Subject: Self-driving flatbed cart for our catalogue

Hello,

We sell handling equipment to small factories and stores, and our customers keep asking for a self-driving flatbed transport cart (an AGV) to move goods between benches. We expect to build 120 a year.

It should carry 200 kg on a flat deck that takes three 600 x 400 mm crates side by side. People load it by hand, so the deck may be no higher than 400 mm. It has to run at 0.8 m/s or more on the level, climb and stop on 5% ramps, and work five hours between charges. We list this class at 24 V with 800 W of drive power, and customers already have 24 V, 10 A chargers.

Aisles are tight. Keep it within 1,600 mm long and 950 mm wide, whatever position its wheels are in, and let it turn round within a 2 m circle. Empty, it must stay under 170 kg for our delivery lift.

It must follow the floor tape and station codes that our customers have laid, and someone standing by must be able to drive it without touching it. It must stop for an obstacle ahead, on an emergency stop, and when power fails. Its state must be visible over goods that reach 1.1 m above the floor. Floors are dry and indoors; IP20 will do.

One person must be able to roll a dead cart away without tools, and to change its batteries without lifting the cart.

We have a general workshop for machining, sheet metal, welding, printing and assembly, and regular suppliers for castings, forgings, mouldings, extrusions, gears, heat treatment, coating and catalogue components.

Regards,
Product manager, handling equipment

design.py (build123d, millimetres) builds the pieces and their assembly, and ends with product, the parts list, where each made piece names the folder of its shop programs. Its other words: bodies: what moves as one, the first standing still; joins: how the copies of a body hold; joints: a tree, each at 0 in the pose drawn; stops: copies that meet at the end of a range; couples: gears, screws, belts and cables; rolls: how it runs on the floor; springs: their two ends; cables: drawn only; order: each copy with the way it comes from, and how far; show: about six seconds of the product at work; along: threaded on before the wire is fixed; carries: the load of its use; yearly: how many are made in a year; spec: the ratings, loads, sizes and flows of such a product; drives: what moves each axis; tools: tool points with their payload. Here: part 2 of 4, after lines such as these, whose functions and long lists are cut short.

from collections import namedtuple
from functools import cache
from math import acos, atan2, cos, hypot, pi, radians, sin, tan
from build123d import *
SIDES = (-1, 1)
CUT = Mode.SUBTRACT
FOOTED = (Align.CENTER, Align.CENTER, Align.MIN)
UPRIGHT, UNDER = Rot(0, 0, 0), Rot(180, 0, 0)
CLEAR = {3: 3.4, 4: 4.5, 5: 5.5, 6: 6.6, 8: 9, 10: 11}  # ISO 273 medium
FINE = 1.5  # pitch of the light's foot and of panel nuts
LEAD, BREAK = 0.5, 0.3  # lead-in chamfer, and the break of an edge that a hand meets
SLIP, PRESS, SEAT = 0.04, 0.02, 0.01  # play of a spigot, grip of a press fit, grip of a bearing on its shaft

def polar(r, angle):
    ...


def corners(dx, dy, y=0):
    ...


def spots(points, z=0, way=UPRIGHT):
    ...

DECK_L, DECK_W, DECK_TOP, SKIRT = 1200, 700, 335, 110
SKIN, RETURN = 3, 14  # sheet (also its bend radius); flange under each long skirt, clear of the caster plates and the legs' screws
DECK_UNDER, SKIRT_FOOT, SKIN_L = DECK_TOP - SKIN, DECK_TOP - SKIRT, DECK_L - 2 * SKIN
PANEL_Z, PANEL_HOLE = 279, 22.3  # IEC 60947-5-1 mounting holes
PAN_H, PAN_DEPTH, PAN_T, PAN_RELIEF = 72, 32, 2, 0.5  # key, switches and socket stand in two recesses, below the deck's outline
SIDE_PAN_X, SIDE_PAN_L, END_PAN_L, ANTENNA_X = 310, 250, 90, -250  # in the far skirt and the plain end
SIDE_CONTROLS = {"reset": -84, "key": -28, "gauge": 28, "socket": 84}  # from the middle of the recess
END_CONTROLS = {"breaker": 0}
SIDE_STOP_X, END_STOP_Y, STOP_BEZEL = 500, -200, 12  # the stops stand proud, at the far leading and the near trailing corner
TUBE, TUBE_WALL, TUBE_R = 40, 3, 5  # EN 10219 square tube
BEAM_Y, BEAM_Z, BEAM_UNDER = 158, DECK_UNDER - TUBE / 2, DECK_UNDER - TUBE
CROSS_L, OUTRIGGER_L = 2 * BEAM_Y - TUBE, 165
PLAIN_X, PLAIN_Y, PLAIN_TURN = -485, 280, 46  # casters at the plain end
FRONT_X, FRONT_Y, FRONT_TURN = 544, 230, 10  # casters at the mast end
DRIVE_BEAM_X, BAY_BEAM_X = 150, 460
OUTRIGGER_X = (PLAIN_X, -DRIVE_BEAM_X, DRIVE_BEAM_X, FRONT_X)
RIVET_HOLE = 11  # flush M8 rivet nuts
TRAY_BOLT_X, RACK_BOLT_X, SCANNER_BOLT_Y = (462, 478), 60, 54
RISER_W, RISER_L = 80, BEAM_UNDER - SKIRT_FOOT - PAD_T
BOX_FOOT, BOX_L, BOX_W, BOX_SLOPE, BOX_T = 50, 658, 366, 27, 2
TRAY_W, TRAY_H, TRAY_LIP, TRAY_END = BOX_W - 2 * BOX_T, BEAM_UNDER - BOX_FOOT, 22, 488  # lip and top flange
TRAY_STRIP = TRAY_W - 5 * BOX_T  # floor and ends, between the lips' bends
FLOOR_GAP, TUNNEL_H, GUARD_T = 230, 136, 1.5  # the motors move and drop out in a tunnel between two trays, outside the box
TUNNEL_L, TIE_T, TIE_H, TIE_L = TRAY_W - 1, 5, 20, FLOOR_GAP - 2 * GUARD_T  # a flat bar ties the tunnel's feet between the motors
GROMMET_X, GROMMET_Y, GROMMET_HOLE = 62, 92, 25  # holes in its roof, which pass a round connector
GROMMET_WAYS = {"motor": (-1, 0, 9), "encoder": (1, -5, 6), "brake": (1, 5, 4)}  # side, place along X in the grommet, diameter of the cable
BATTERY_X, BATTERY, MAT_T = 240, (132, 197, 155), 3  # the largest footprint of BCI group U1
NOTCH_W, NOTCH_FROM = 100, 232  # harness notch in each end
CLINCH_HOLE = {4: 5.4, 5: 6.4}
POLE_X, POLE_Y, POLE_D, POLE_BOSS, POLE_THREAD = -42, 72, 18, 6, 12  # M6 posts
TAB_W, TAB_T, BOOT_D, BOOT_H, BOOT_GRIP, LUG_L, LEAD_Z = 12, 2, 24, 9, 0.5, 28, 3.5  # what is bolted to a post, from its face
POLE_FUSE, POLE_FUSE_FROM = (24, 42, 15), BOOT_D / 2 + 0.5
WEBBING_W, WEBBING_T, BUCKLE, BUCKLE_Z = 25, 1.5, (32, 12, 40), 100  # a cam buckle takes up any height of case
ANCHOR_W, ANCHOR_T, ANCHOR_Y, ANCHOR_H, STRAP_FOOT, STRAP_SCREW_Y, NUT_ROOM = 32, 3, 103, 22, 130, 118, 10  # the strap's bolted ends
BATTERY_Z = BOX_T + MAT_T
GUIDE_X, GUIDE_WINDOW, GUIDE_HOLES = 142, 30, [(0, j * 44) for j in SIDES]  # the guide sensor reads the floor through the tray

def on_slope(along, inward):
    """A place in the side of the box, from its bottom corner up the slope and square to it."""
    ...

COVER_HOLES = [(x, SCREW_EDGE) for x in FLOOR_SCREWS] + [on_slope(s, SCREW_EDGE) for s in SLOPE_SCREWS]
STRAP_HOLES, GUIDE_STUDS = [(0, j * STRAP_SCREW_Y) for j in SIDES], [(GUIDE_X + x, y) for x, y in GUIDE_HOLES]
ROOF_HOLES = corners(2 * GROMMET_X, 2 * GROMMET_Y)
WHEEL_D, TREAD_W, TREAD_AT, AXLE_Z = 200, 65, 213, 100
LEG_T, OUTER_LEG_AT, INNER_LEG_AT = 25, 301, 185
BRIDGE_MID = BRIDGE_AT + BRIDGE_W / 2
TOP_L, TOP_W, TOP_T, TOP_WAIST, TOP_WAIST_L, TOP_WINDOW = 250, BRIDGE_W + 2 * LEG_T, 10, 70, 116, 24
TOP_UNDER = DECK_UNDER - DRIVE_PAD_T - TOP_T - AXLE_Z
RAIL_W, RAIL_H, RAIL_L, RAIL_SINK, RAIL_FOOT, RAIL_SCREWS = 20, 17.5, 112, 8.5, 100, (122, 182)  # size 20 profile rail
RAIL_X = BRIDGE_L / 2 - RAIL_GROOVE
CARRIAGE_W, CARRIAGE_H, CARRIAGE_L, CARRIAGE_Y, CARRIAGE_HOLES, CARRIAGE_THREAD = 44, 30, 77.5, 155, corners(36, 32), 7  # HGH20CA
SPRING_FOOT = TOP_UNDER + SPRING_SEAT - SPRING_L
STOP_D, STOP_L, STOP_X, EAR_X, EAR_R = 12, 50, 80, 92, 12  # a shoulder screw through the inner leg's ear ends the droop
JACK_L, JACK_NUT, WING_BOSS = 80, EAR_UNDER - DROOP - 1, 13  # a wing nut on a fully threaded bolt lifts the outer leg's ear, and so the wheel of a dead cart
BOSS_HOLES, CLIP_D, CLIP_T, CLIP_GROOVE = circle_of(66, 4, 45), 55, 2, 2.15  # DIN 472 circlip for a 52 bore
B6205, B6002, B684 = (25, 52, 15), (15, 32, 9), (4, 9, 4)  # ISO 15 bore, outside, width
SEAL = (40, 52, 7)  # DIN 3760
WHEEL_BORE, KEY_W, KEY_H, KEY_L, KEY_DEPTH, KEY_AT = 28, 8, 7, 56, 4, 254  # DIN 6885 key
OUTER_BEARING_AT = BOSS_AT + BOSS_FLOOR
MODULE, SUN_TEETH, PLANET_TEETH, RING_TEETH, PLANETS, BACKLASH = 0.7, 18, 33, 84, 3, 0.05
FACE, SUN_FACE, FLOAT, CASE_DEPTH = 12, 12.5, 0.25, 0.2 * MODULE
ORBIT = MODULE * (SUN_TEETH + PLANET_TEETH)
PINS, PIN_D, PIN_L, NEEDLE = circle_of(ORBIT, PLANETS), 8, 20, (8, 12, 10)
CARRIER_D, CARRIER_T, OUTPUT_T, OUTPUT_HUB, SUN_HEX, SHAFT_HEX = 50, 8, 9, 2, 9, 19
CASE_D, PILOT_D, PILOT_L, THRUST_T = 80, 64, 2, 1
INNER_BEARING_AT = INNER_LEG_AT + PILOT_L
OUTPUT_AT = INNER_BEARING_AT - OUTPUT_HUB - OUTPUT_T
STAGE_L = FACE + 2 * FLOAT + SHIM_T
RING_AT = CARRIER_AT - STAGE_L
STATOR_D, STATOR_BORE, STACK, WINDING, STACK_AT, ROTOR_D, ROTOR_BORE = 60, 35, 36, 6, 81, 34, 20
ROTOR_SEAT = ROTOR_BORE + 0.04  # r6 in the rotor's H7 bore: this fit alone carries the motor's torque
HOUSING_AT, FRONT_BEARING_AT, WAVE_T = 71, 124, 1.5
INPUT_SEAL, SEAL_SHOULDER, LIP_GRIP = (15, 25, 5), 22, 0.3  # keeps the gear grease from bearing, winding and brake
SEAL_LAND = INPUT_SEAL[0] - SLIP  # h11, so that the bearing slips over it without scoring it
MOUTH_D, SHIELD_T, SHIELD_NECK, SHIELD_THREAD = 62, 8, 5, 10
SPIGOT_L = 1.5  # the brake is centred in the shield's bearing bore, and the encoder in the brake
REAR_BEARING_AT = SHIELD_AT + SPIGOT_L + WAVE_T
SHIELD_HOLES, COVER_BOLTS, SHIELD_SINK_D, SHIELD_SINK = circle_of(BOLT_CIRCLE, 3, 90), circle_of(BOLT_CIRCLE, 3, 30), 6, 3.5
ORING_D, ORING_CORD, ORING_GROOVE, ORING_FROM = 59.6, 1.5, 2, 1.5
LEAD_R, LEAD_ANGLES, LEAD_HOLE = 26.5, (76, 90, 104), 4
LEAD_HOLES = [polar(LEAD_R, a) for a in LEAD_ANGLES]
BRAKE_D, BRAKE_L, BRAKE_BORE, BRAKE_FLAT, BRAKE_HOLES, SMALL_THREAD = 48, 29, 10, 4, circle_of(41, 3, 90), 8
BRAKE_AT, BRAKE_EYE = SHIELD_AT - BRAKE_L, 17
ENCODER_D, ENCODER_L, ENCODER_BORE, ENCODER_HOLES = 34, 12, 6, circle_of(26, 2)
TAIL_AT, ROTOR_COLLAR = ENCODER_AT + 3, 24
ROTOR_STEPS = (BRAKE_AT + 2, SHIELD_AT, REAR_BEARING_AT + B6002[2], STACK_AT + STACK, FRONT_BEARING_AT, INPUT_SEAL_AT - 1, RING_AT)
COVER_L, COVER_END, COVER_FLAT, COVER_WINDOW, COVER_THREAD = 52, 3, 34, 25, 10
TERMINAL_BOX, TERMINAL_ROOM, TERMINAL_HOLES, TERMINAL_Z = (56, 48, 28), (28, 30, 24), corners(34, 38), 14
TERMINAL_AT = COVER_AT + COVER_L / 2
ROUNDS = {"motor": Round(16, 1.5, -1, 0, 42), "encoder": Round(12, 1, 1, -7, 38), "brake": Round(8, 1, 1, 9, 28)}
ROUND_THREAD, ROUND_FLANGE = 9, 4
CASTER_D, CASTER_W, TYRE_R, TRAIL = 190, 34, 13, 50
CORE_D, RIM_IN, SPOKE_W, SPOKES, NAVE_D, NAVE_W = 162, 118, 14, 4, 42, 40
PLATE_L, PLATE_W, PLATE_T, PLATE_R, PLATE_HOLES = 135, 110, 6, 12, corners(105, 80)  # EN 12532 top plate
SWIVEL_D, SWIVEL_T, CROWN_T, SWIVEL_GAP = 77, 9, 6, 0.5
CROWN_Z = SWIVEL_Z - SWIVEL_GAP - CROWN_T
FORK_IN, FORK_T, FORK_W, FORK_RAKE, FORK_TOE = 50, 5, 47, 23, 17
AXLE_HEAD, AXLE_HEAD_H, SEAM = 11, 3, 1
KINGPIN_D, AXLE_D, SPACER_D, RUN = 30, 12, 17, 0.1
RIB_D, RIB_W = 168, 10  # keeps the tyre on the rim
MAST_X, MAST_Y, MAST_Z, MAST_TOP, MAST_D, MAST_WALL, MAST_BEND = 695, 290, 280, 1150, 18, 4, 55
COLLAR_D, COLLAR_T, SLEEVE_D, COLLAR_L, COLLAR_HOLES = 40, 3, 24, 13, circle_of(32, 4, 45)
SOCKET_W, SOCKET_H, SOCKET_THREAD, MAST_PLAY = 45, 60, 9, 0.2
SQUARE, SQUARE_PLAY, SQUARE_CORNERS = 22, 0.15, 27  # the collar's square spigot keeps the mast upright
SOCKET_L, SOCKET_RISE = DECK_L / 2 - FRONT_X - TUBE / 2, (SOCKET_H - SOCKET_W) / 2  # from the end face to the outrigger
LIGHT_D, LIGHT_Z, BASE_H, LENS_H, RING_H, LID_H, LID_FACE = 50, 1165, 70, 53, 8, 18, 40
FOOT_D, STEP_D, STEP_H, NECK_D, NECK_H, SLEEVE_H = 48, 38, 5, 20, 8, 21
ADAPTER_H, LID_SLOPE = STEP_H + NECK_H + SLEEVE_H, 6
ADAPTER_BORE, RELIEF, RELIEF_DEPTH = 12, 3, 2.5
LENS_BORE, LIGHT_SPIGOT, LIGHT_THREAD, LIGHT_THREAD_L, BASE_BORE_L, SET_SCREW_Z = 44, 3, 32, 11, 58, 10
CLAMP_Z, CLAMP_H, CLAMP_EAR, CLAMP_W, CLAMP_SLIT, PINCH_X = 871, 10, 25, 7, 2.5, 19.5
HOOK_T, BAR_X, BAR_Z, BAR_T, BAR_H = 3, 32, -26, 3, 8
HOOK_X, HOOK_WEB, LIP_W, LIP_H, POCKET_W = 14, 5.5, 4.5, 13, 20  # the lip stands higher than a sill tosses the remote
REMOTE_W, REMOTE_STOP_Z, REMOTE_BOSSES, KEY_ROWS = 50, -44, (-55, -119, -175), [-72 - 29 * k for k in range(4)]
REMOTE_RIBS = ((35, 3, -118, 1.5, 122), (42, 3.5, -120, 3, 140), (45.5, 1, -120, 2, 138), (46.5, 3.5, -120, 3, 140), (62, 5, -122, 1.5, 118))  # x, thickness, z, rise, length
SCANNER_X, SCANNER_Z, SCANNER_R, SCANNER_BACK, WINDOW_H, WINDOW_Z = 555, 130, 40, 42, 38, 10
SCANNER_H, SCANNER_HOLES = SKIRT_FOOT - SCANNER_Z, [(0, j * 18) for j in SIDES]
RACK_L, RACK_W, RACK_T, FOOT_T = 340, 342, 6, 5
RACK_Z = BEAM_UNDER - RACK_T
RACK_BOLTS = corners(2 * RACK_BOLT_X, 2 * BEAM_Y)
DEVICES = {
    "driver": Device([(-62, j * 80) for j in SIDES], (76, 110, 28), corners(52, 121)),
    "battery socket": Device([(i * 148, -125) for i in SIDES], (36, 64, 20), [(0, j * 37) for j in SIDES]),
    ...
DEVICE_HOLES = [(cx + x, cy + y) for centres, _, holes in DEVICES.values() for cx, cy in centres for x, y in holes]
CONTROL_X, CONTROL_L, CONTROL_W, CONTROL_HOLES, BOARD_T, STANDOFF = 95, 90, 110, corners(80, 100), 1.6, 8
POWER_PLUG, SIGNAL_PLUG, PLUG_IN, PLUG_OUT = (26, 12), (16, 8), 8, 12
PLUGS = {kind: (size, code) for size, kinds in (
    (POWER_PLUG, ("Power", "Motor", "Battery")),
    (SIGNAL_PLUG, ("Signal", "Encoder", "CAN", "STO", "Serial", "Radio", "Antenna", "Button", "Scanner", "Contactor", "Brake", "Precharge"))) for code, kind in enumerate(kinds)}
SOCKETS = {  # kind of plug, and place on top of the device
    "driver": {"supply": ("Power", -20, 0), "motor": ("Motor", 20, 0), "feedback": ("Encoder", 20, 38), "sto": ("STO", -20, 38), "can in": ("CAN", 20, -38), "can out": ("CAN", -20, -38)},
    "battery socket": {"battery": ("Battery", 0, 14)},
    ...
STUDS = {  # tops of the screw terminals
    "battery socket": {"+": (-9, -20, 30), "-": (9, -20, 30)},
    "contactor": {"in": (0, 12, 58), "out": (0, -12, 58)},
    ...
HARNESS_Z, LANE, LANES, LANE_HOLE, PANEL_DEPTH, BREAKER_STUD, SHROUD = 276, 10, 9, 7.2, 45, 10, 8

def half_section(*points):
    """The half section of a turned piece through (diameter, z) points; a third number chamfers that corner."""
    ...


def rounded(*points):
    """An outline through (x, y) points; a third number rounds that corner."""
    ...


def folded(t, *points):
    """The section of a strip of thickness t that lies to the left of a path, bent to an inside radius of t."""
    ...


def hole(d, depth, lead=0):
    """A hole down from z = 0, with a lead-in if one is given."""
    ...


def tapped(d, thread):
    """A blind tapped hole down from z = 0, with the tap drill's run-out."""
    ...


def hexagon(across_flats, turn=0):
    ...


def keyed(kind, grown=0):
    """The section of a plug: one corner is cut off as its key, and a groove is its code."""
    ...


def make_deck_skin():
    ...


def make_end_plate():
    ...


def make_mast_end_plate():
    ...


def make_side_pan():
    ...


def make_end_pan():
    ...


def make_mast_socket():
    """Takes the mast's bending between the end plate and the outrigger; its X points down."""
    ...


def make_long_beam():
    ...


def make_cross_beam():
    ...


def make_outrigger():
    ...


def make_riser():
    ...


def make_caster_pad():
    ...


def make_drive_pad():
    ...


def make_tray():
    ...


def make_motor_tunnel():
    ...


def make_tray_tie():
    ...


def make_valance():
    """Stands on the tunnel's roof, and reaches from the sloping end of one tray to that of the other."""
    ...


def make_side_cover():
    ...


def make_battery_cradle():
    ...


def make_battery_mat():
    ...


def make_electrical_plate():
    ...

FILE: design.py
@cache
def make_rotor_shaft():
    seat, rotor, brake, tail = B6002[0] + SEAT, ROTOR_SEAT, BRAKE_BORE - PRESS, ENCODER_BORE - SLIP
    step, rear, shoulder, collar, front, land, end = (at - TAIL_AT for at in ROTOR_STEPS)
    with BuildPart() as shaft:
        revolve(half_section((0, 0), (tail, 0, LEAD), (tail, step), (brake, step, LEAD), (brake, rear), (seat, rear, LEAD), (seat, shoulder), (rotor, shoulder, LEAD), (rotor, collar),
                             (ROTOR_COLLAR, collar), (ROTOR_COLLAR, front - 3), (ROTOR_BORE - 2, front - 3), (ROTOR_BORE - 2, front), (seat, front),
                             (seat, land), (SEAL_LAND, land), (SEAL_LAND, end, LEAD), (0, end)), Axis.Z)
        with Locations((0, 0, end)):
            add(hole(SUN_HEX, CARRIER_T + 4), mode=CUT)
        extrude(Plane.XY.offset(end) * hexagon(SUN_HEX), -CARRIER_T - 1, mode=CUT)
        with Locations((BRAKE_FLAT, 0, step)):  # flat that drives the brake disc
            Box(BRAKE_BORE, BRAKE_BORE, rear - step - 2, align=(Align.MIN, Align.CENTER, Align.MIN), mode=CUT)
    return shaft.part


@cache
def make_rear_shield():
    fit, face = MOUTH_D - SLIP, SHIELD_NECK + SHIELD_T
    floor = SPIGOT_L + WAVE_T + B6002[2] + 0.4
    with BuildPart() as shield:
        revolve(half_section((B6002[1], 0, LEAD), (fit, 0, LEAD), (fit, ORING_FROM), (ORING_D, ORING_FROM), (ORING_D, ORING_FROM + ORING_GROOVE), (fit, ORING_FROM + ORING_GROOVE), (fit, SHIELD_NECK),
                             (CASE_D, SHIELD_NECK, LEAD), (CASE_D, face, LEAD), (fit, face), (fit, face + PILOT_L, LEAD), (27, face + PILOT_L), (27, floor), (B6002[1], floor)), Axis.Z)
        for d, places in ((CLEAR[4], COVER_BOLTS), (CLEAR[3], SHIELD_HOLES), (LEAD_HOLE, LEAD_HOLES)):
            with Locations(*places):
                Hole(d / 2)
        with Locations(*spots(SHIELD_HOLES, SHIELD_NECK, UNDER)):
            add(hole(SHIELD_SINK_D, SHIELD_SINK), mode=CUT)
        with Locations(*spots(BRAKE_HOLES, 0, UNDER)):
            add(tapped(3, SMALL_THREAD), mode=CUT)
    return shield.part


@cache
def make_motor_cover():
    with BuildPart() as cover:
        revolve(half_section((0, 0), (CASE_D, 0, 1), (CASE_D, COVER_L, LEAD), (MOUTH_D, COVER_L, LEAD), (MOUTH_D, COVER_END), (0, COVER_END)), Axis.Z)
        with Locations(*COVER_BOLTS):
            Hole(CLEAR[4] / 2)
        with Locations((0, COVER_FLAT, 0)):
            Box(CASE_D, CASE_D, COVER_L, align=(Align.CENTER, Align.MIN, Align.MIN), mode=CUT)
        with Locations(Pos(0, COVER_FLAT, COVER_L / 2) * Rot(-90, 0, 0)):
            add(hole(COVER_WINDOW, COVER_THREAD), mode=CUT)  # the leads are drawn out here once the cover is on
            with Locations(*TERMINAL_HOLES):
                add(hole(3, COVER_THREAD), mode=CUT)
    return cover.part


def round_seat(name):
    """The place of a round socket in the side of the terminal box."""
    side = ROUNDS[name].side
    return Pos(side * TERMINAL_BOX[0] / 2, ROUNDS[name].y, TERMINAL_Z) * Rot(0, side * 90, 0)


@cache
def make_terminal_box():
    with BuildPart() as box:
        with BuildSketch():
            RectangleRounded(*TERMINAL_BOX[:2], 3)
        extrude(amount=TERMINAL_BOX[2])
        with BuildSketch():
            RectangleRounded(*TERMINAL_ROOM[:2], 4.5)
        extrude(amount=TERMINAL_ROOM[2], mode=CUT)
        with Locations(*TERMINAL_HOLES):
            Hole(CLEAR[3] / 2)
        for name, connector in ROUNDS.items():
            with Locations(round_seat(name)):
                add(hole(connector.d, TERMINAL_BOX[0] / 2 - 8), mode=CUT)
    return box.part


# ---------------------------------------------------------------- casters, bought

@cache
def make_caster_plate():
    with BuildPart() as plate:
        with BuildSketch():
            RectangleRounded(PLATE_L, PLATE_W, PLATE_R)
        extrude(amount=PLATE_T)
        with Locations(*PLATE_HOLES):
            Hole(CLEAR[10] / 2)
        revolve(half_section((0, -SWIVEL_T), (SWIVEL_D, -SWIVEL_T, LEAD), (SWIVEL_D, 0), (0, 0)), Axis.Z)
        revolve(half_section(*kingpin(RUN)), Axis.Z, mode=CUT)
    return plate.part


def kingpin(play=0):
    """The swivel's head, down from the plate's underside; its ball races aren't drawn"""
    pin, head, foot = KINGPIN_D + play, SWIVEL_D - 20 + play, -SWIVEL_T - SWIVEL_GAP
    return (0, foot), (pin, foot), (pin, -5 - play / 2), (head, -5 - play / 2), (head, 0), (0, 0)


@cache
def make_caster_fork():
    """Its origin is the wheel's middle, and its Y points up."""
    top, outer = CROWN_Z - CASTER_D / 2, FORK_IN / 2 + FORK_T
    toe = TRAIL - (top + FORK_TOE) * tan(radians(FORK_RAKE))
    leg = rounded((toe - FORK_W / 2, -FORK_TOE, 12), (toe + FORK_W / 2, -FORK_TOE, 12), (TRAIL + FORK_W / 2, top), (TRAIL - FORK_W / 2, top))
    axle = [(0, outer + AXLE_HEAD_H), (AXLE_HEAD, outer + AXLE_HEAD_H, 1), (AXLE_HEAD, FORK_IN / 2), (SPACER_D, FORK_IN / 2), (SPACER_D, (NAVE_W + RUN) / 2), (AXLE_D, (NAVE_W + RUN) / 2)]
    with BuildPart() as fork:
        revolve(half_section(*axle, *[(p[0], -p[1], *p[2:]) for p in axle[::-1]]), Axis.Z)
        for j in SIDES:
            extrude(Pos(0, 0, j * (FORK_IN + FORK_T) / 2) * leg, FORK_T / 2, both=True)
            extrude(Pos(0, 0, j * (outer + AXLE_HEAD_H)) * hexagon(4), AXLE_HEAD_H, dir=(0, 0, -j), mode=CUT)
        with Locations(Pos(TRAIL, top, 0) * Rot(-90, 0, 0)):
            add(turned((0, 0), (SWIVEL_D, 0), (SWIVEL_D, CROWN_T, LEAD), (0, CROWN_T)))
            with Locations((0, 0, SKIRT_FOOT - PLATE_T - CROWN_Z)):
                add(turned(*kingpin()))
    return fork.part


@cache
def make_caster_core():
    rim, nave = CASTER_W / 2, NAVE_W / 2
    half = [(RIB_D, RIB_W / 2), (CORE_D, RIB_W / 2), (CORE_D, rim, SEAM), (NAVE_D, rim), (NAVE_D, nave, LEAD), (AXLE_D + RUN, nave)]
    with BuildPart() as core:
        revolve(half_section(*half, *[(p[0], -p[1], *p[2:]) for p in half[::-1]]), Axis.Z)
        with BuildSketch():  # windows between the spokes
            Circle(RIM_IN / 2)
            Circle(NAVE_D / 2 + 2, mode=CUT)
            with PolarLocations(RIM_IN / 4, SPOKES):
                Rectangle(RIM_IN / 2, SPOKE_W, mode=CUT)
        extrude(amount=nave, both=True, mode=CUT)
    return core.part


@cache
def make_caster_tyre():
    w = CASTER_W / 2
    with BuildPart() as tyre:
        revolve(Plane.XZ * rounded((CORE_D / 2, -w), (CASTER_D / 2, -w, TYRE_R), (CASTER_D / 2, w, TYRE_R), (CORE_D / 2, w)), Axis.Z)
        Cylinder(RIB_D / 2, RIB_W, mode=CUT)
    return tyre.part


# ---------------------------------------------------------------- mast and stack light

MAST_OUT, MAST_UP = MAST_X - DECK_L / 2, MAST_TOP - MAST_Z


@cache
def make_mast():
    with BuildPart() as mast:
        with BuildLine(Plane.XZ) as path:
            FilletPolyline((-SOCKET_L, 0), (MAST_OUT, 0), (MAST_OUT, MAST_UP), radius=MAST_BEND)
        with BuildSketch(Plane.YZ.offset(-SOCKET_L)):
            Circle(MAST_D / 2)
            Circle(MAST_D / 2 - MAST_WALL, mode=CUT)
        sweep(path=path.wire())
    return mast.part


@cache
def make_mast_collar():
    bore, end = MAST_D + MAST_PLAY, 5 - SOCKET_L
    with BuildPart() as collar:
        revolve(half_section((bore, end), (SQUARE_CORNERS, end, 3), (SQUARE_CORNERS, 0), (COLLAR_D, 0), (COLLAR_D, COLLAR_T, LEAD), (SLEEVE_D, COLLAR_T), (SLEEVE_D, COLLAR_L, LEAD), (bore, COLLAR_L, LEAD)), Axis.Z)
        with BuildSketch():
            Circle(COLLAR_D / 2)
            Rectangle(SQUARE - SQUARE_PLAY, SQUARE - SQUARE_PLAY, rotation=45, mode=CUT)
        extrude(amount=end, mode=CUT)
        with Locations(*COLLAR_HOLES):
            Hole(CLEAR[4] / 2)
    return collar.part


@cache
def make_light_adapter():
    bore, stop, relief = MAST_D + MAST_PLAY, MAST_TOP - LIGHT_Z, LIGHT_THREAD - RELIEF_DEPTH
    with BuildPart() as adapter:
        revolve(half_section((bore, -ADAPTER_H, LEAD), (SLEEVE_D, -ADAPTER_H, LEAD), (SLEEVE_D, -STEP_H - NECK_H), (NECK_D, -STEP_H - NECK_H), (NECK_D, -STEP_H), (STEP_D, -STEP_H),
                             (FOOT_D, -1), (FOOT_D, 0), (relief, 0), (relief, RELIEF), (LIGHT_THREAD, RELIEF), (LIGHT_THREAD, LIGHT_THREAD_L, 1), (ADAPTER_BORE, LIGHT_THREAD_L), (ADAPTER_BORE, stop), (bore, stop)), Axis.Z)
        with Locations(Pos(SLEEVE_D / 2, 0, SET_SCREW_Z - ADAPTER_H) * Rot(0, 90, 0)):
            add(hole(3, 5), mode=CUT)
    return adapter.part


@cache
def make_light_base():
    top, core, thread = BASE_H + LIGHT_SPIGOT, LIGHT_THREAD - FINE, LIGHT_THREAD_L + RELIEF
    return turned((LIGHT_THREAD, 0), (LIGHT_D, 0, 1), (LIGHT_D, BASE_H), (LENS_BORE, BASE_H), (LENS_BORE, top), (0, top), (0, BASE_BORE_L), (core, BASE_BORE_L), (core, thread), (LIGHT_THREAD, thread))


@cache
def make_lens():
    return ring(LENS_BORE, LIGHT_D, LENS_H)


@cache
def make_light_ring():
    top = RING_H + LIGHT_SPIGOT
    return turned((0, -LIGHT_SPIGOT), (LENS_BORE, -LIGHT_SPIGOT), (LENS_BORE, 0), (LIGHT_D, 0, LEAD), (LIGHT_D, RING_H, LEAD), (LENS_BORE, RING_H), (LENS_BORE, top), (0, top))


@cache
def make_light_cap():
    return turned((0, -LIGHT_SPIGOT), (LENS_BORE, -LIGHT_SPIGOT), (LENS_BORE, 0), (LIGHT_D, 0, LEAD), (LIGHT_D, LID_H - LID_SLOPE), (LID_FACE, LID_H), (0, LID_H))


@cache
def make_remote_clamp():
    with BuildPart() as clamp:
        with BuildSketch() as outline:
            Circle(SLEEVE_D / 2)
            Rectangle(CLAMP_EAR, CLAMP_W, align=(Align.MIN, Align.CENTER))
            fillet(outline.vertices().filter_by_position(Axis.X, 1, SLEEVE_D / 2), 3.5)
            Circle(MAST_D / 2, mode=CUT)
            Rectangle(CLAMP_EAR, CLAMP_SLIT, align=(Align.MIN, Align.CENTER), mode=CUT)
        extrude(amount=CLAMP_H / 2, both=True)
        with Locations(Pos(PINCH_X, 0, 0) * Rot(90, 0, 0)):
            Hole(CLEAR[4] / 2)
    return clamp.part


@cache
def make_remote_hook():
    back, front, foot, tip = BAR_X - BAR_T / 2 - 0.15, BAR_X + BAR_T / 2 + 0.15, BAR_Z - HOOK_WEB, BAR_Z + LIP_H
    with BuildPart() as hook:
        extrude(rounded((HOOK_X, HOOK_WEB, 2), (HOOK_X, -HOOK_WEB, 2), (back - HOOK_WEB, BAR_Z + 4, 3), (back - HOOK_WEB, foot, 3), (front + LIP_W, foot, 3), (front + LIP_W, tip, 1), (front + 2, tip), (front, tip - 4),
                        (front, BAR_Z), (back, BAR_Z), (back, BAR_Z + 9, 3), (CLAMP_EAR, -HOOK_WEB, 3), (CLAMP_EAR, HOOK_WEB, 3)), HOOK_T / 2, both=True)
        with Locations((PINCH_X, 0)):
            Hole(CLEAR[4] / 2)
    return hook.part


# ---------------------------------------------------------------- standard parts

def ring(bore, outside, width):
    with BuildPart() as tube:
        Cylinder(outside / 2, width, align=FOOTED)
        Hole(bore / 2)
    return tube.part


@cache
def screw(kind, d, length):
    """ISO 4762 cap, ISO 7380 button, ISO 10642 countersunk or ISO 4026 set screw, with its hexagon socket."""
    across = {3: 5.5, 4: 7, 5: 8.5, 6: 10, 8: 13, 10: 16}[d]
    dome, high, sunk = {3: 5.7, 4: 7.6, 5: 9.5, 6: 10.5, 8: 14, 10: 17.5}[d], 0.55 * d, 2.24 * d
    head, top, key = {
        "cap": ([(d, 0), (across, 0), (across, d, 0.1 * d), (0, d)], d, 0.8 * d),
        "button": ([(d, 0), (dome, 0), (dome, high), (0, high)], high, 0.62 * d),
        "sunk": ([(d, (d - sunk) / 2), (sunk, 0), (0, 0)], 0, 0.6 * d),
        "set": ([(d, 0), (0, 0)], 0, 0.5 * d),
    }[kind]
    with BuildPart() as part:
        revolve(half_section((0, -length), (d, -length, min(0.12 * d, 0.6)), *head), Axis.Z)
        if kind == "button":
            fillet(part.edges().sort_by(Axis.Z)[-1], 0.85 * high)
        extrude(Plane.XY.offset(top) * hexagon(key), -0.35 * d, mode=CUT)
    return part.part


@cache
def bolt(d, length):
    """ISO 4017 hexagon bolt, threaded up to its head."""
    across, high = {6: (10, 4), 10: (16, 6.4)}[d]
    with BuildPart() as part:
        extrude(hexagon(across), high)
        revolve(half_section((0, 0), (across, 0), (across + high, high / 2), (across, high), (0, high)), Axis.Z, mode=Mode.INTERSECT)
        revolve(half_section((0, -length), (d, -length, 0.6), (d, 0), (0, 0)), Axis.Z)
    return part.part


@cache
def pin(d, length):
    with BuildPart() as part:
        revolve(half_section((0, 0), (d, 0, 0.1 * d), (d, length, 0.1 * d), (0, length)), Axis.Z)
    return part.part


@cache
def nut(d, across, high, collar=0):
    """A hexagon nut; with a collar, a nylon-insert nut."""
    with BuildPart() as part:
        extrude(hexagon(across), high)
        if collar:
            Cylinder(0.47 * across, high + collar, align=FOOTED)
        Hole(d / 2)
    return part.part


def raceway(bore, outside, width, play=0):
    """Where the rings of a bearing meet; the row of balls is a ridge of the outer ring"""
    land, floor = (bore + share * (outside - bore) + 2 * play for share in (0.32, 0.22))
    near, far = 0.3 * width + play, 0.7 * width - play
    return [(land, 0), (land, near), (floor, near), (floor, far), (land, far), (land, width)]


@cache
def inner_ring(bore, outside, width):
    return turned((bore, 0), *raceway(bore, outside, width), (bore, width))


@cache
def outer_ring(bore, outside, width):
    return turned((outside, 0, 0.3), (outside, width, 0.3), *raceway(bore, outside, width, SLIP)[::-1])


@cache
def turned(*points):
    with BuildPart() as part:
        revolve(half_section(*points), Axis.Z)
    return part.part


def make_rivet_nut():
    return turned((8, 0), (RIVET_HOLE, 0), (RIVET_HOLE, 15, LEAD), (8, 15))


def clinch_nut(d):
    body = {4: 7.9, 5: 8.7}[d]
    return turned((d, -0.9), (CLINCH_HOLE[d], -0.9), (CLINCH_HOLE[d], 0), (body, 0), (body, 2), (d, 2))


@cache
def make_stop_screw():
    with BuildPart() as part:
        revolve(half_section((0, -16), (10, -16, 0.6), (10, 0), (STOP_D, 0), (STOP_D, STOP_L), (18, STOP_L), (18, STOP_L + 9, 1), (0, STOP_L + 9)), Axis.Z)
        extrude(Plane.XY.offset(STOP_L + 9) * hexagon(6), -5, mode=CUT)
    return part.part


@cache
def make_wing_nut():
    with BuildPart() as part:
        revolve(half_section((0, 0), (20, 0), (16, WING_BOSS), (0, WING_BOSS)), Axis.Z)
        for i in SIDES:
            extrude(Plane.XZ * rounded((i * 6, 2), (i * 19, 12), (i * 25, 23), (i * 17, 26), (i * 9, WING_BOSS), (i * 6, WING_BOSS)), 2, both=True)
        Hole(10 / 2)
    return part.part


@cache
def make_circlip():
    with BuildPart() as clip:
        with BuildSketch():
            Circle(CLIP_D / 2)
            with Locations((1, 0)):
                Circle(CLIP_D / 2 - 3.7, mode=CUT)
            with Locations(*[polar(CLIP_D / 2 - 3.6, j * 18) for j in SIDES]):  # eyes for the pliers
                Circle(3.4)
                Circle(1.25, mode=CUT)
            Rectangle(CLIP_D, 10, align=(Align.MIN, Align.CENTER), mode=CUT)
        extrude(amount=CLIP_T)
    return clip.part


def rail_section(play=0):
    side, waist = RAIL_W / 2 + play, RAIL_W / 2 - 3 + play
    half = [(side, 0), (side, 5), (waist, 8), (waist, 11), (side, 14), (side, RAIL_H + play)]
    return Plane.YZ * rounded(*half, *[(-y, z) for y, z in half[::-1]])


@cache
def make_guide_rail():
    """Its X points up, from the wheel's axle."""
    with BuildPart() as rail:
        extrude(Pos(RAIL_FOOT, 0, 0) * rail_section(), RAIL_L)
        with Locations(*[(x, 0, RAIL_H) for x in RAIL_SCREWS]):
            CounterBoreHole(6 / 2, 9.5 / 2, RAIL_SINK)
    return rail.part


@cache
def make_guide_carriage():
    """Its rows of balls aren't drawn"""
    with BuildPart() as carriage:
        with Locations((0, 0, 4.6)):
            Box(50.5, CARRIAGE_W, CARRIAGE_H - 4.6, align=FOOTED)
            Box(CARRIAGE_L, CARRIAGE_W - 2, CARRIAGE_H - 5.6, align=FOOTED)  # end caps with wipers
        extrude(rail_section(SLIP), CARRIAGE_L, both=True, mode=CUT)
        with Locations(*spots(CARRIAGE_HOLES, CARRIAGE_H)):
            add(hole(5, CARRIAGE_THREAD), mode=CUT)
    return carriage.part


def make_shaft_seal():
    bore, outside, width = SEAL
    return turned((bore, width), (outside, width), (outside, 0, LEAD), (outside - 4, 0), (outside - 4, width - 2), (bore + 5, width - 2), (bore + 5, 1), (bore, 1))


def make_input_seal():
    """Its open side, with the lip as sold, is at the top."""
    bore, outside, width = INPUT_SEAL
    return turned((bore + 1, 0), (outside, 0, LEAD), (outside, width), (outside - 3, width), (outside - 3, 1.5), (bore + 3.5, 1.5), (bore + 3.5, width - 0.5), (bore + 1, width - 0.5),
                  (bore - LIP_GRIP, width - 1.5), (bore + 1, width - 3))


def make_needle_cup():
    bore, outside = NEEDLE[0] + SLIP, NEEDLE[1]
    return turned((bore, 0), (outside, 0, 0.3), (outside, NEEDLE[2], 0.3), (bore, NEEDLE[2]))


@cache
def make_cover_seal():
    with BuildPart() as seal:
        Torus((ORING_D + ORING_CORD) / 2, ORING_CORD / 2)  # stretched 1% into its groove
    return seal.part


@cache
def make_wheel_key():
    with BuildPart() as key:
        with BuildSketch(Plane.YZ):
            SlotOverall(KEY_L, KEY_W, rotation=90)
        extrude(amount=KEY_H)
    return key.part


@cache
def round_socket(name):
    """Screws into a wall that lies behind z = 0; its key and contacts aren't drawn"""
    d = ROUNDS[name].d
    with BuildPart() as part:
        revolve(half_section((0, -ROUND_THREAD), (d, -ROUND_THREAD, LEAD), (d, ROUND_FLANGE + ROUND_THREAD, LEAD), (0, ROUND_FLANGE + ROUND_THREAD)), Axis.Z)
        extrude(hexagon(d + 3, 30), ROUND_FLANGE)
    return part.part


@cache
def round_connector(name):
    d, length = ROUNDS[name].d, ROUNDS[name].length
    return turned((d, 0), (d + 4, 0, LEAD), (d + 4, 12, LEAD), (d + 2, 12), (d + 2, length - 8), (d - 2, length), (0, length), (0, ROUND_THREAD + 1), (d, ROUND_THREAD + 1))


@cache
def make_standoff():
    with BuildPart() as part:
        extrude(hexagon(5.5), STANDOFF)
        Cylinder(3 / 2, RACK_T - 1, align=(Align.CENTER, Align.CENTER, Align.MAX))
        with Locations((0, 0, STANDOFF)):
            add(hole(3, 6), mode=CUT)
    return part.part


# ---------------------------------------------------------------- bought units

@cache
def make_stator():
    coil, inner = STATOR_D - 5, STATOR_BORE + 3
    return turned((STATOR_BORE, 0), (inner, 0), (inner, -WINDING, 1.5), (coil, -WINDING, 1.5), (coil, 0), (STATOR_D, 0, 0.3), (STATOR_D, STACK, 0.3), (coil, STACK),
                  (coil, STACK + WINDING, 1.5), (inner, STACK + WINDING, 1.5), (inner, STACK), (STATOR_BORE, STACK))


@cache
def make_rotor():
    with BuildPart() as rotor:
        add(ring(ROTOR_BORE, ROTOR_D, STACK))
        with PolarLocations(ROTOR_D / 2, 10):  # gaps between the magnets
            Box(4, 1, STACK, align=FOOTED, mode=CUT)
    return rotor.part

@cache
def make_brake():
    plate, slot, spigot = BRAKE_L - 2, BRAKE_L - 6, B6002[1] - SLIP
    with BuildPart() as brake:
        revolve(half_section((BRAKE_EYE, 0, LEAD), (BRAKE_D, 0, LEAD), (BRAKE_D, slot - 4), (BRAKE_D - 2, slot - 4), (BRAKE_D - 2, slot - 3), (BRAKE_D, slot - 3), (BRAKE_D, BRAKE_L),
                             (spigot, BRAKE_L), (spigot, BRAKE_L + SPIGOT_L), (BRAKE_EYE, BRAKE_L + SPIGOT_L), (BRAKE_EYE, plate), (35, plate), (35, slot), (BRAKE_EYE, slot)), Axis.Z)
        with Locations(*BRAKE_HOLES):
            Hole(CLEAR[3] / 2)
        with Locations(*spots(ENCODER_HOLES, 0, UNDER)):
            add(hole(3, SMALL_THREAD), mode=CUT)
    return brake.part


@cache
def make_brake_disc():
    plate, slot = BRAKE_L - 2.2, BRAKE_L - 5.8
    with BuildPart() as disc:
        revolve(half_section((0, slot - 8), (16, slot - 8), (16, slot), (34, slot), (34, plate), (0, plate)), Axis.Z)
        with BuildSketch():
            Circle(BRAKE_BORE / 2)
            with Locations((BRAKE_FLAT + PRESS, 0)):
                Rectangle(BRAKE_BORE, BRAKE_BORE, align=(Align.MIN, Align.CENTER), mode=CUT)
        extrude(amount=BRAKE_L, mode=CUT)
    return disc.part


@cache
def make_encoder():
    spigot, top = BRAKE_EYE - SLIP, ENCODER_L + SPIGOT_L
    with BuildPart() as case:
        revolve(half_section((0, 0), (ENCODER_D, 0, 1), (ENCODER_D, ENCODER_L), (spigot, ENCODER_L), (spigot, top), (11, top), (11, 6), (19, 6), (19, 2), (0, 2)), Axis.Z)
        with Locations(*spots(ENCODER_HOLES, 0, UNDER)):
            add(hole(CLEAR[3], ENCODER_L), mode=CUT)
            add(hole(6, 5), mode=CUT)
    return case.part


def make_encoder_disc():
    return turned((ENCODER_BORE, 3), (18, 3), (18, 5), (10, 5), (10, ENCODER_L - 1), (ENCODER_BORE, ENCODER_L - 1))


@cache
def make_battery():
    with BuildPart() as battery:
        with BuildSketch():
            RectangleRounded(*BATTERY[:2], 5)
        extrude(amount=BATTERY[2])
        chamfer(battery.edges().group_by(Axis.Z)[-1], 2)
        with Locations(*[(POLE_X, j * POLE_Y, BATTERY[2]) for j in SIDES]):
            Cylinder(POLE_D / 2, POLE_BOSS, align=FOOTED)
            with Locations((0, 0, POLE_BOSS)):
                add(hole(6, POLE_THREAD), mode=CUT)
        with Locations(*[(0, j * BATTERY[1] / 2, BATTERY[2] - 28) for j in SIDES]):  # grips
            Box(80, 28, 20, mode=CUT)
    return battery.part


def post_tab():
    """The eye that is bolted to a battery's post; its tail points to -Y."""
    with BuildPart() as tab:
        Cylinder(TAB_W / 2 + 1, TAB_T, align=FOOTED)
        Box(TAB_W, POLE_FUSE_FROM + 2, TAB_T, align=(Align.CENTER, Align.MAX, Align.MIN))
        Hole(CLEAR[6] / 2)
    return tab.part


@cache
def make_battery_fuse():
    with BuildPart() as holder:
        with BuildSketch(Plane.XY.offset(LEAD - POLE_BOSS)), Locations((0, -POLE_FUSE_FROM)):
            RectangleRounded(*POLE_FUSE[:2], 3, align=(Align.CENTER, Align.MAX))
        extrude(amount=POLE_FUSE[2])
        chamfer(holder.edges().group_by(Axis.Z)[-1], 1.5)
        add(post_tab())
    return holder.part


@cache
def make_cable_lug():
    with BuildPart() as lug:
        add(post_tab())
        with Locations(Pos(0, -POLE_FUSE_FROM, LEAD_Z) * Rot(90, 0, 0)):
            Cylinder(4.5, LUG_L - POLE_FUSE_FROM, align=FOOTED)
    return lug.part


@cache
def make_post_boot():
    bore, foot = POLE_D - BOOT_GRIP, LEAD - POLE_BOSS
    with BuildPart() as boot:
        revolve(half_section((bore, foot, LEAD), (BOOT_D, foot), (BOOT_D, BOOT_H, 2), (0, BOOT_H), (0, BOOT_H - 2), (bore, BOOT_H - 2)), Axis.Z)
        with Locations((0, 0, TAB_T + 0.2)):
            Box(TAB_W + 0.4, BOOT_D, BOOT_H, align=(Align.CENTER, Align.MAX, Align.MAX), mode=CUT)
    return boot.part


@cache
def make_battery_strap():
    """Webbing over the lid, with its buckle at the near end; the sewn loops aren't drawn"""
    half = [(ANCHOR_Y, ANCHOR_H / 2), (ANCHOR_Y, ANCHOR_H + 4), (BATTERY[1] / 2 + WEBBING_T, MAT_T + BATTERY[2] + WEBBING_T)]
    with BuildPart() as strap:
        extrude(Plane.YZ * folded(WEBBING_T, *half, *[(-y, z) for y, z in half[::-1]]), WEBBING_W / 2, both=True)
        with Locations((0, -BATTERY[1] / 2 - LEAD, BUCKLE_Z)):
            Box(*BUCKLE, align=(Align.CENTER, Align.MAX, Align.CENTER))
    return strap.part


@cache
def make_strap_anchor():
    with BuildPart() as anchor:
        extrude(Plane.YZ * folded(ANCHOR_T, (ANCHOR_Y, ANCHOR_H), (ANCHOR_Y, 0), (STRAP_FOOT, 0)), ANCHOR_W / 2, both=True)
        with Locations((0, STRAP_SCREW_Y)):
            Hole(CLEAR[5] / 2)
        with Locations((0, ANCHOR_Y, ANCHOR_H - 7)):
            Box(WEBBING_W + 1, 4 * ANCHOR_T, 4, mode=CUT)
    return anchor.part


@cache
def device(name):
    """A cased device on a foot with screw holes, with coded sockets or screw terminals on top."""
    _, (width, length, high), holes = DEVICES[name]
    with BuildPart() as case:
        with BuildSketch():
            RectangleRounded(width, 2 * holes[-1][1] + 10, 4)
        extrude(amount=FOOT_T)
        with BuildSketch():
            RectangleRounded(width, length, 4)
        extrude(amount=high)
        chamfer(case.edges().group_by(Axis.Z)[-1], 1)
        with Locations(*holes):
            Hole(CLEAR[4] / 2)
        for kind, x, y in SOCKETS.get(name, {}).values():
            size = PLUGS[kind][0]
            with Locations((x, y, high)):
                Box(size[1] + 4, size[0] + 4, PLUG_IN, align=FOOTED)
            extrude(Pos(x, y, high) * keyed(kind), PLUG_IN, mode=CUT)
        for x, y, top in STUDS.get(name, {}).values():
            with Locations((x, y, high)):
                Cylinder(5, (top - high) / 2, align=FOOTED)
                Cylinder(3, top - high, align=FOOTED)
    return case.part


@cache
def make_battery_socket():
    high, (_, y, top) = DEVICES["battery socket"].size[2], STUDS["battery socket"]["+"]
    with BuildPart() as socket:
        add(device("battery socket"))
        with Locations((0, y, high)):  # barrier between the studs
            Box(3, 20, top + SHROUD - high, align=FOOTED)
    return socket.part


@cache
def make_motor_driver():
    width, _, high = DEVICES["driver"].size
    with BuildPart() as driver:
        add(device("driver"))
        with Locations((0, 0, FOOT_T + 2)), GridLocations(width, 8, 2, 12):  # cooling ribs
            Box(8, 4, high, align=FOOTED, mode=CUT)
    return driver.part


@cache
def make_guide_sensor():
    with BuildPart() as sensor:
        add(device("guide"))
        Cylinder(GUIDE_WINDOW / 2 - 1, 2, align=FOOTED, mode=CUT)  # lens and ring light
    return sensor.part


@cache
def plug(kind):
    size = PLUGS[kind][0]
    with BuildPart() as part:
        extrude(keyed(kind, SLIP), PLUG_IN)
        with Locations((0, 0, PLUG_IN)):
            Box(size[1] + 4, size[0] + 4, PLUG_OUT, align=FOOTED)
        chamfer(part.edges().group_by(Axis.Z)[-1], 1.5)
    return part.part


def panel_unit(*front):
    """A 22 mm panel unit: its barrel lies behind z = 0, and its bezel and head in front."""
    return turned((0, -PANEL_DEPTH), (20, -PANEL_DEPTH), (20, -14), (22, -14), (22, 0), *front)


def make_stop_button():
    """With the yellow ground that ISO 13850 asks for behind the mushroom."""
    return panel_unit((50, 0), (50, 1.5), (29, 1.5), (29, STOP_BEZEL, 1), (0, STOP_BEZEL))


@cache
def make_key_switch():
    with BuildPart() as switch:
        add(panel_unit((29, 0), (29, 10, 1), (0, 10)))
        with Locations((0, 0, 10)):
            Box(2.5, 20, 20, align=FOOTED)
    return switch.part


@cache
def make_breaker():
    """Goes in from behind the panel, with its nut in front; its studs lie at the bottom of two wells, out of a finger's reach."""
    with BuildPart() as breaker:
        add(turned((0, -PAN_T), (22, -PAN_T), (22, 10, LEAD), (6, 10), (8, 28, 1), (0, 28)))
        with Locations((0, 0, -PAN_T)):
            Box(63, 24, PANEL_DEPTH + SHROUD - PAN_T, align=(Align.CENTER, Align.CENTER, Align.MAX))
        with Locations(*[(i * BREAKER_STUD, 0, -PANEL_DEPTH - SHROUD) for i in SIDES]):
            Cylinder(5, 2 * SHROUD, align=FOOTED, mode=CUT)
            with Locations((0, 0, SHROUD)):
                Cylinder(3, SHROUD, align=FOOTED)
    return breaker.part


@cache
def make_charging_socket():
    with BuildPart() as socket:
        add(panel_unit((31, 0), (31, 4, 1), (18, 4), (18, -10), (15, -10), (15, 3), (0, 3)))
        with Locations((0, 0, 3)), PolarLocations(4, 3, 0, 270):  # sleeves, since the battery's side is live
            add(hole(2.5, 13), mode=CUT)
    return socket.part


@cache
def make_harness_grommet():
    """Fills the notch of a tray; each cable is pressed down its slit, with its plugs on."""
    a, lip = radians(BOX_SLOPE), 3
    top = lambda inward: on_slope((TRAY_H - inward * sin(a)) / cos(a), inward)
    slit = [on_slope(along, inward) for along, inward in ((NOTCH_FROM - 6, 0), (NOTCH_FROM, 0), (NOTCH_FROM, BOX_T), (NOTCH_FROM - 6, BOX_T))]
    with BuildPart() as grommet:
        extrude(Plane.XZ * rounded(top(-lip), on_slope(NOTCH_FROM - 6, -lip), *slit, on_slope(NOTCH_FROM - 6, BOX_T + lip), top(BOX_T + lip)), NOTCH_W / 2 - 0.2, both=True)
        with BuildSketch(Plane.YZ):
            with Locations((0, HARNESS_Z - BOX_FOOT)), GridLocations(LANE, 0, LANES, 1):
                Circle(LANE_HOLE / 2)
                Rectangle(1, TUBE, align=(Align.CENTER, Align.MIN))
        extrude(amount=TRAY_END, mode=CUT)
    return grommet.part


def grommet(seat, sheet, *ways):
    """Snaps into a hole of a sheet whose upper face is z = 0; it is slit to each of its ways, so that a cable goes in with its plugs on."""
    with BuildPart() as part:
        revolve(half_section((0, -sheet - 2), (seat + 2, -sheet - 2, 1.5), (seat + 2, -sheet), (seat, -sheet), (seat, 0), (seat + 6, 0), (seat + 6, 2.5, 1), (0, 2.5)), Axis.Z)
        for _, x, d in ways:
            with Locations((x, 0)):
                Hole(d / 2)
                Box(0.4, seat, seat, align=(Align.CENTER, Align.MIN, Align.CENTER), mode=CUT)
    return part.part


@cache
def make_roof_grommet(side):
    return grommet(GROMMET_HOLE, GUARD_T, *[way for way in GROMMET_WAYS.values() if way[0] == side])


def make_mast_grommet():
    bore = MAST_D - 2 * MAST_WALL + 2 * SLIP
    return turned((5.2, -2), (MAST_D, -2, LEAD), (MAST_D, 0), (bore, 0), (bore, 8, 1), (5.2, 8))


def d_shape(r, back):
    with BuildSketch() as outline:
        Circle(r)
        Rectangle(back, 2 * r, align=(Align.MAX, Align.CENTER))
        split(bisect_by=Plane.YZ.offset(-back))
    return outline.sketch


@cache
def make_scanner():
    with BuildPart() as scanner:
        extrude(d_shape(SCANNER_R, SCANNER_BACK), SCANNER_H)
        chamfer(scanner.edges().group_by(Axis.Z)[0], 1.5)
        extrude(Plane.XY.offset(WINDOW_Z) * d_shape(SCANNER_R + 1, SCANNER_BACK - 10), WINDOW_H, mode=CUT)
        with Locations(*spots([(x + FRONT_X - SCANNER_X, y) for x, y in SCANNER_HOLES], SCANNER_H)):
            add(hole(4, 10), mode=CUT)
    return scanner.part


@cache
def make_scanner_window():
    with BuildPart() as window:
        extrude(d_shape(SCANNER_R - 2, SCANNER_BACK - 10), WINDOW_H)
    return window.part


@cache
def make_remote():
    half = REMOTE_W / 2
    with BuildPart() as remote:
        side = rounded((34, -30), (27, -44, 10), (27, -102, 10), (30, -114, 10), (30, -185, 5), (75, -185, 3), (75, -102, 5), (72, -93, 5), (72, -62), (70, -60), (70, -30))
        extrude(Plane.XZ * side, half, both=True)
        with BuildSketch(Plane.XY.offset(-200)):
            add(rounded((26, -half, 11), (76, -half, 8), (76, half, 8), (26, half, 11)))
        extrude(amount=200, mode=Mode.INTERSECT)
        with BuildSketch(Plane.YZ):
            with Locations((0, -110)):
                RectangleRounded(REMOTE_W, 160, 9)
        extrude(amount=80, mode=Mode.INTERSECT)
        # The flanges of the two shells with the seam between them, a grip rail on each shell, and the screw bosses
        for x, thick, z, proud, high in REMOTE_RIBS:
            with BuildSketch(Plane.YZ.offset(x)):
                with Locations((0, z)):
                    RectangleRounded(REMOTE_W + 2 * proud, high, 7 + proud)
            extrude(amount=thick)
        with BuildSketch(Plane.YZ.offset(34)):
            with Locations(*[(j * (half + 1), z) for j in SIDES for z in REMOTE_BOSSES]):
                Circle(5.5)
        extrude(amount=21)
        # Lug with the bar that it hangs by
        with BuildSketch(Plane.XY.offset(-32)):
            with Locations((49, 0)):
                RectangleRounded(38, 28, 3)
            with Locations((48, -14), (48, 14), (57, -14), (57, 14)):
                Circle(1.5, mode=CUT)
        extrude(amount=18)
        with Locations((20, 0, BAR_Z - HOOK_WEB - LIP_H - 1)):
            Box(19, POCKET_W, 40, align=(Align.MIN, Align.CENTER, Align.MIN), mode=CUT)
        with Locations((BAR_X, 0, BAR_Z)):
            Box(BAR_T, 24, BAR_H, align=FOOTED)
        with BuildSketch(Plane.YZ.offset(70)):  # keypad recess
            with Locations((0, sum(KEY_ROWS) / len(KEY_ROWS))):
                RectangleRounded(40, 114, 4)
        extrude(amount=10, mode=CUT)
        # Guard ribs between the rows of keys, and a lip under them
        with BuildSketch(Plane.YZ.offset(71.5)):
            with Locations(*[(0, (upper + lower) / 2) for upper, lower in zip(KEY_ROWS, KEY_ROWS[1:])]):
                RectangleRounded(43, 4, 1.5)
        extrude(amount=4)
        with BuildSketch(Plane.YZ.offset(71.5)):
            with Locations((0, -178)):
                RectangleRounded(34, 7, 3)
        extrude(amount=6.5)
    return remote.part


@cache
def make_remote_keypad():
    with BuildPart() as keypad:
        with BuildSketch(Plane.YZ.offset(70)):
            with Locations((0, sum(KEY_ROWS) / len(KEY_ROWS))):
                RectangleRounded(39, 113, 4)
        extrude(amount=1.5)
        with BuildSketch(Plane.YZ.offset(70)):
            with Locations(*[(j * 10, z) for j in SIDES for z in KEY_ROWS]):
                RectangleRounded(16, 21, 5)
        extrude(amount=5.5)
    return keypad.part


def make_mushroom():
    return turned((0, 0), (28, 0), (28, 9), (36, 9), (36, 14), (31, 18), (0, 18))


# ---------------------------------------------------------------- places

DRIVES = [Pos(0, 0, AXLE_Z) * Rot(0, 0, turn) * Rot(90, 0, 0) for turn in (0, 180)]  # near, far: Z runs outward and Y up
STANDING = Rot(-90, 0, 0)  # upright in a drive unit
SWIVELS = [(x, j * y, turn) for x, y, turn in ((PLAIN_X, PLAIN_Y, PLAIN_TURN), (FRONT_X, FRONT_Y, FRONT_TURN)) for j in SIDES]
PADS = [Pos(x, y, 0) * Rot(0, 0, 90 * (x > 0)) for x, y, _ in SWIVELS]
FORKS = [Pos(x, y, 0) * Rot(0, 0, turn) for x, y, turn in SWIVELS]
AXLES = [fork * Pos(-TRAIL, 0, CASTER_D / 2) * Rot(90, 0, 0) for fork in FORKS]
BOX, ENDS = Pos(0, 0, BOX_FOOT), (Rot(0, 0, 180), UPRIGHT)
BATTERIES = [Pos(i * BATTERY_X, 0, BOX_FOOT + BOX_T) for i in SIDES]
MINUS_POSTS, PLUS_POSTS = ([battery * Pos(POLE_X, j * POLE_Y, BATTERY_Z + BATTERY[2] + POLE_BOSS) for battery in BATTERIES] for j in SIDES)
TRAYS, STRAPS = [BOX * end for end in ENDS], [battery * Pos(0, 0, BOX_T) * end for battery in BATTERIES for end in ENDS]
ROOF = {i: [BOX * Pos(x, y, TUNNEL_H) for x, y in ROOF_HOLES if i * x > 0] for i in SIDES}
COVER_SPOTS = [(i * x, j, BOX_FOOT + z) for j in SIDES for i in SIDES for x, z in COVER_HOLES]
TRAY_BOLTS = [p for x in TRAY_BOLT_X for p in corners(2 * x, 2 * BEAM_Y)]
HANGER_BOLTS = [(FRONT_X, j * SCANNER_BOLT_Y) for j in SIDES]
RIVET_NUTS = TRAY_BOLTS + RACK_BOLTS + HANGER_BOLTS
HUNG = {name: spots(centres, RACK_Z, UNDER) for name, (centres, _, _) in DEVICES.items()} | {"guide": [Pos(GUIDE_X, 0, BOX_FOOT + BOX_T)]}
CONTROL = Pos(CONTROL_X, 0, RACK_Z - STANDOFF) * UNDER
PLUGGED = {(name, k, socket): (kind, place * Pos(x, y, DEVICES[name].size[2]))
           for name, sockets in SOCKETS.items() for k, place in enumerate(HUNG[name]) for socket, (kind, x, y) in sockets.items()}
SIDE_PAN = Pos(SIDE_PAN_X, DECK_W / 2 - SKIN - PAN_DEPTH, PANEL_Z) * Rot(-90, 0, 0)
END_PAN = Plane((PAN_DEPTH - SKIN_L / 2, 0, PANEL_Z), (0, 1, 0), (-1, 0, 0)).location
PANEL = {name: recess * Pos(x, 0, 0) for recess, controls in ((SIDE_PAN, SIDE_CONTROLS), (END_PAN, END_CONTROLS)) for name, x in controls.items()}
ANTENNA = Pos(ANTENNA_X, DECK_W / 2, PANEL_Z) * Rot(-90, 0, 0)
STOP_BUTTONS = [ANTENNA * Pos(SIDE_STOP_X - ANTENNA_X, 0, 0), END_PAN * Pos(END_STOP_Y, 0, PAN_DEPTH + SKIN)]
PANEL_NUTS = [*[PANEL[name] * Pos(0, 0, -PAN_T) * UNDER for name in SIDE_CONTROLS], *[place * Pos(0, 0, -SKIN) * UNDER for place in (ANTENNA, *STOP_BUTTONS)], PANEL["breaker"]]
TERMINALS = [Pos(0, j * TERMINAL_AT, AXLE_Z + COVER_FLAT) for j in SIDES]
JACKS = [Pos(STOP_X, j * (OUTER_LEG_AT + LEG_T / 2), AXLE_Z) for j in SIDES]
MAST_FOOT = Pos(DECK_L / 2, MAST_Y, MAST_Z)
COLLAR, POLE = MAST_FOOT * Rot(0, 90, 0), Pos(MAST_X, MAST_Y, 0)
CLAMP = POLE * Pos(0, 0, CLAMP_Z)
SCANNER = Pos(SCANNER_X, 0, SCANNER_Z)


def at(z, x=0, y=0):
    return Pos(x, y, z)


def per(units, *places):
    return [unit * place for unit in units for place in places]


def upright(xs, high):
    """Upright places over a drive wheel."""
    return [at(BRIDGE_MID, x, high) * STANDING for x in xs]


def plugs(kind):
    return [place * plug(kind) for its, place in PLUGGED.values() if its == kind]


TOP, SPRING = upright([0], TOP_UNDER)[0], upright([0], SPRING_FOOT)[0]
SLIDES = per(DRIVES, *[upright([0], 0)[0] * end * Pos(-RAIL_X, 0, 0) * Rot(0, -90, 0) for end in ENDS])  # X runs up a rail, and Z away from the bridge
PLANET_SPOTS = [Rot(0, 0, k * 360 / PLANETS) * at(z + FLOAT, ORBIT / 2) for z in (RING_AT, OUTPUT_AT - STAGE_L) for k in range(PLANETS)]
WHEEL_BEARINGS, MOTOR_BEARINGS = (at(INNER_BEARING_AT), at(OUTER_BEARING_AT)), (at(FRONT_BEARING_AT), at(REAR_BEARING_AT))

if __name__ == "__main__":
    assembly = Compound(children=[
        Pos(0, 0, DECK_TOP) * make_deck_skin(),  # Deck skin-1
        Plane.YZ.location * Pos(0, DECK_TOP, -DECK_L / 2) * make_end_plate(),  # End plate-1
        Plane.YZ.location * Pos(0, DECK_TOP, SKIN_L / 2) * make_mast_end_plate(),  # Mast end plate-1
        COLLAR * at(-SOCKET_L) * make_mast_socket(),  # Mast socket-1
        SIDE_PAN * make_side_pan(),  # Side pan-1
        END_PAN * make_end_pan(),  # End pan-1
        *[Pos(0, j * BEAM_Y, BEAM_Z) * make_long_beam() for j in SIDES],  # Long beam
        *[Pos(x, 0, BEAM_Z) * Rot(0, 0, 90) * make_cross_beam() for x in (*OUTRIGGER_X, BAY_BEAM_X)],  # Cross beam
        *[Pos(x, j * (BEAM_Y + (TUBE + OUTRIGGER_L) / 2), BEAM_Z) * Rot(0, 0, 90) * make_outrigger() for x in OUTRIGGER_X for j in SIDES],  # Outrigger
        *[Pos(x, y, BEAM_UNDER - RISER_L / 2) * Rot(0, 90, 0) * make_riser() for x, y, _ in SWIVELS],  # Riser
        *[p * make_caster_pad() for p in per(PADS, at(SKIRT_FOOT))],  # Caster pad
        *[p * make_drive_pad() for p in per(DRIVES, TOP * at(TOP_T))],  # Drive pad
        *[p * make_rivet_nut() for p in spots(RIVET_NUTS, BEAM_UNDER)],  # Rivet nut

        *[p * make_tray() for p in TRAYS],  # Tray
        BOX * make_motor_tunnel(),  # Motor tunnel-1
        BOX * at(TIE_H / 2) * make_tray_tie(),  # Tray tie-1
        *[BOX * Pos(0, j * (TRAY_STRIP - GUARD_T) / 2, 0) * Rot(90, 0, 0) * make_valance() for j in SIDES],  # Valance
        *[p * make_roof_grommet(-1) for p in ROOF[-1]],  # Motor grommet
        *[p * make_roof_grommet(1) for p in ROOF[1]],  # Signal grommet
        TRAYS[0] * at(BOX_T, GUIDE_X) * grommet(GUIDE_WINDOW, BOX_T),  # Blind grommet-1
        *[Pos(0, j * (BOX_W - BOX_T) / 2, BOX_FOOT) * end * Rot(90, 0, 0) * make_side_cover() for j in SIDES for end in ENDS],  # Side cover
        *[Pos(x, j * (TRAY_W / 2 - BOX_T), z) * Rot(j * 90, 0, 0) * clinch_nut(4) for x, j, z in COVER_SPOTS],  # Clinch nut
        *[Pos(x, j * BOX_W / 2, z) * Rot(-j * 90, 0, 0) * screw("button", 4, 8) for x, j, z in COVER_SPOTS],  # Cover screw
        *[p * screw("cap", 8, 16) for p in spots(TRAY_BOLTS, BEAM_UNDER - BOX_T, UNDER)],  # Tray screw
        *[p * make_harness_grommet() for p in TRAYS],  # Harness grommet
        *[p * make_battery_cradle() for p in BATTERIES],  # Battery cradle
        *[p * make_battery_mat() for p in per(BATTERIES, at(BOX_T))],  # Battery mat
        *[p * make_battery() for p in per(BATTERIES, at(BATTERY_Z))],  # Battery
        *[p * make_battery_fuse() for p in PLUS_POSTS],  # Battery fuse
        *[p * make_cable_lug() for p in MINUS_POSTS],  # Cable lug
        *[p * at(TAB_T) * bolt(6, 12) for p in MINUS_POSTS + PLUS_POSTS],  # Terminal bolt
        *[p * make_post_boot() for p in MINUS_POSTS + PLUS_POSTS],  # Post boot
        *[p * make_battery_strap() for p in per(BATTERIES, at(BOX_T))],  # Battery strap
        *[p * make_strap_anchor() for p in STRAPS],  # Strap anchor
        *[p * at(-BOX_T, 0, STRAP_SCREW_Y) * UNDER * clinch_nut(5) for p in STRAPS],  # Strap nut
        *[p * at(ANCHOR_T, 0, STRAP_SCREW_Y) * screw("cap", 5, 8) for p in STRAPS],  # Strap screw
        HUNG["guide"][0] * make_guide_sensor(),  # Guide sensor-1
        *[p * turned((0, 0), (4, 0), (4, 16, LEAD), (0, 16)) for p in spots(GUIDE_STUDS, BOX_FOOT)],  # Sensor stud
        *[p * nut(4, 7, 3.2, 1.8) for p in spots(GUIDE_STUDS, BOX_FOOT + BOX_T + FOOT_T)],  # Sensor nut

        at(RACK_Z) * make_electrical_plate(),  # Electrical plate-1
        *[p * screw("cap", 8, 20) for p in spots(RACK_BOLTS, RACK_Z, UNDER)],  # Plate screw
        *[p * make_motor_driver() for p in HUNG["driver"]],  # Motor driver
        *[p * make_battery_socket() for p in HUNG["battery socket"]],  # Battery socket
        HUNG["contactor"][0] * device("contactor"),  # Contactor-1
        HUNG["resistor"][0] * device("resistor"),  # Precharge resistor-1
        HUNG["precharge"][0] * device("precharge"),  # Precharge relay-1
        HUNG["block"][0] * device("block"),  # Distribution block-1
        HUNG["fuse"][0] * device("fuse"),  # Control fuse-1
        HUNG["fuse"][1] * device("fuse"),  # Charging fuse-1
        HUNG["receiver"][0] * device("receiver"),  # Receiver-1
        HUNG["relay"][0] * device("relay"),  # Safety relay-1
        *[p * screw("cap", 4, 10) for p in spots(DEVICE_HOLES, RACK_Z - FOOT_T, UNDER)],  # Device screw
        *[p for p in plugs("Power")],  # Power plug
        *[p for p in plugs("Motor")],  # Motor plug
        *[p for p in plugs("Battery")],  # Battery plug
        *[p for p in plugs("Signal")],  # Signal plug
        *[p for p in plugs("Encoder")],  # Encoder plug
        *[p for p in plugs("CAN")],  # CAN plug
        *[p for p in plugs("STO")],  # STO plug
        *[p for p in plugs("Serial")],  # Serial plug
        *[p for p in plugs("Radio")],  # Radio plug
        *[p for p in plugs("Antenna")],  # Antenna plug
        *[p for p in plugs("Button")],  # Button plug
        *[p for p in plugs("Scanner")],  # Scanner plug
        *[p for p in plugs("Contactor")],  # Contactor plug
        *[p for p in plugs("Brake")],  # Brake plug
        *[p for p in plugs("Precharge")],  # Precharge plug
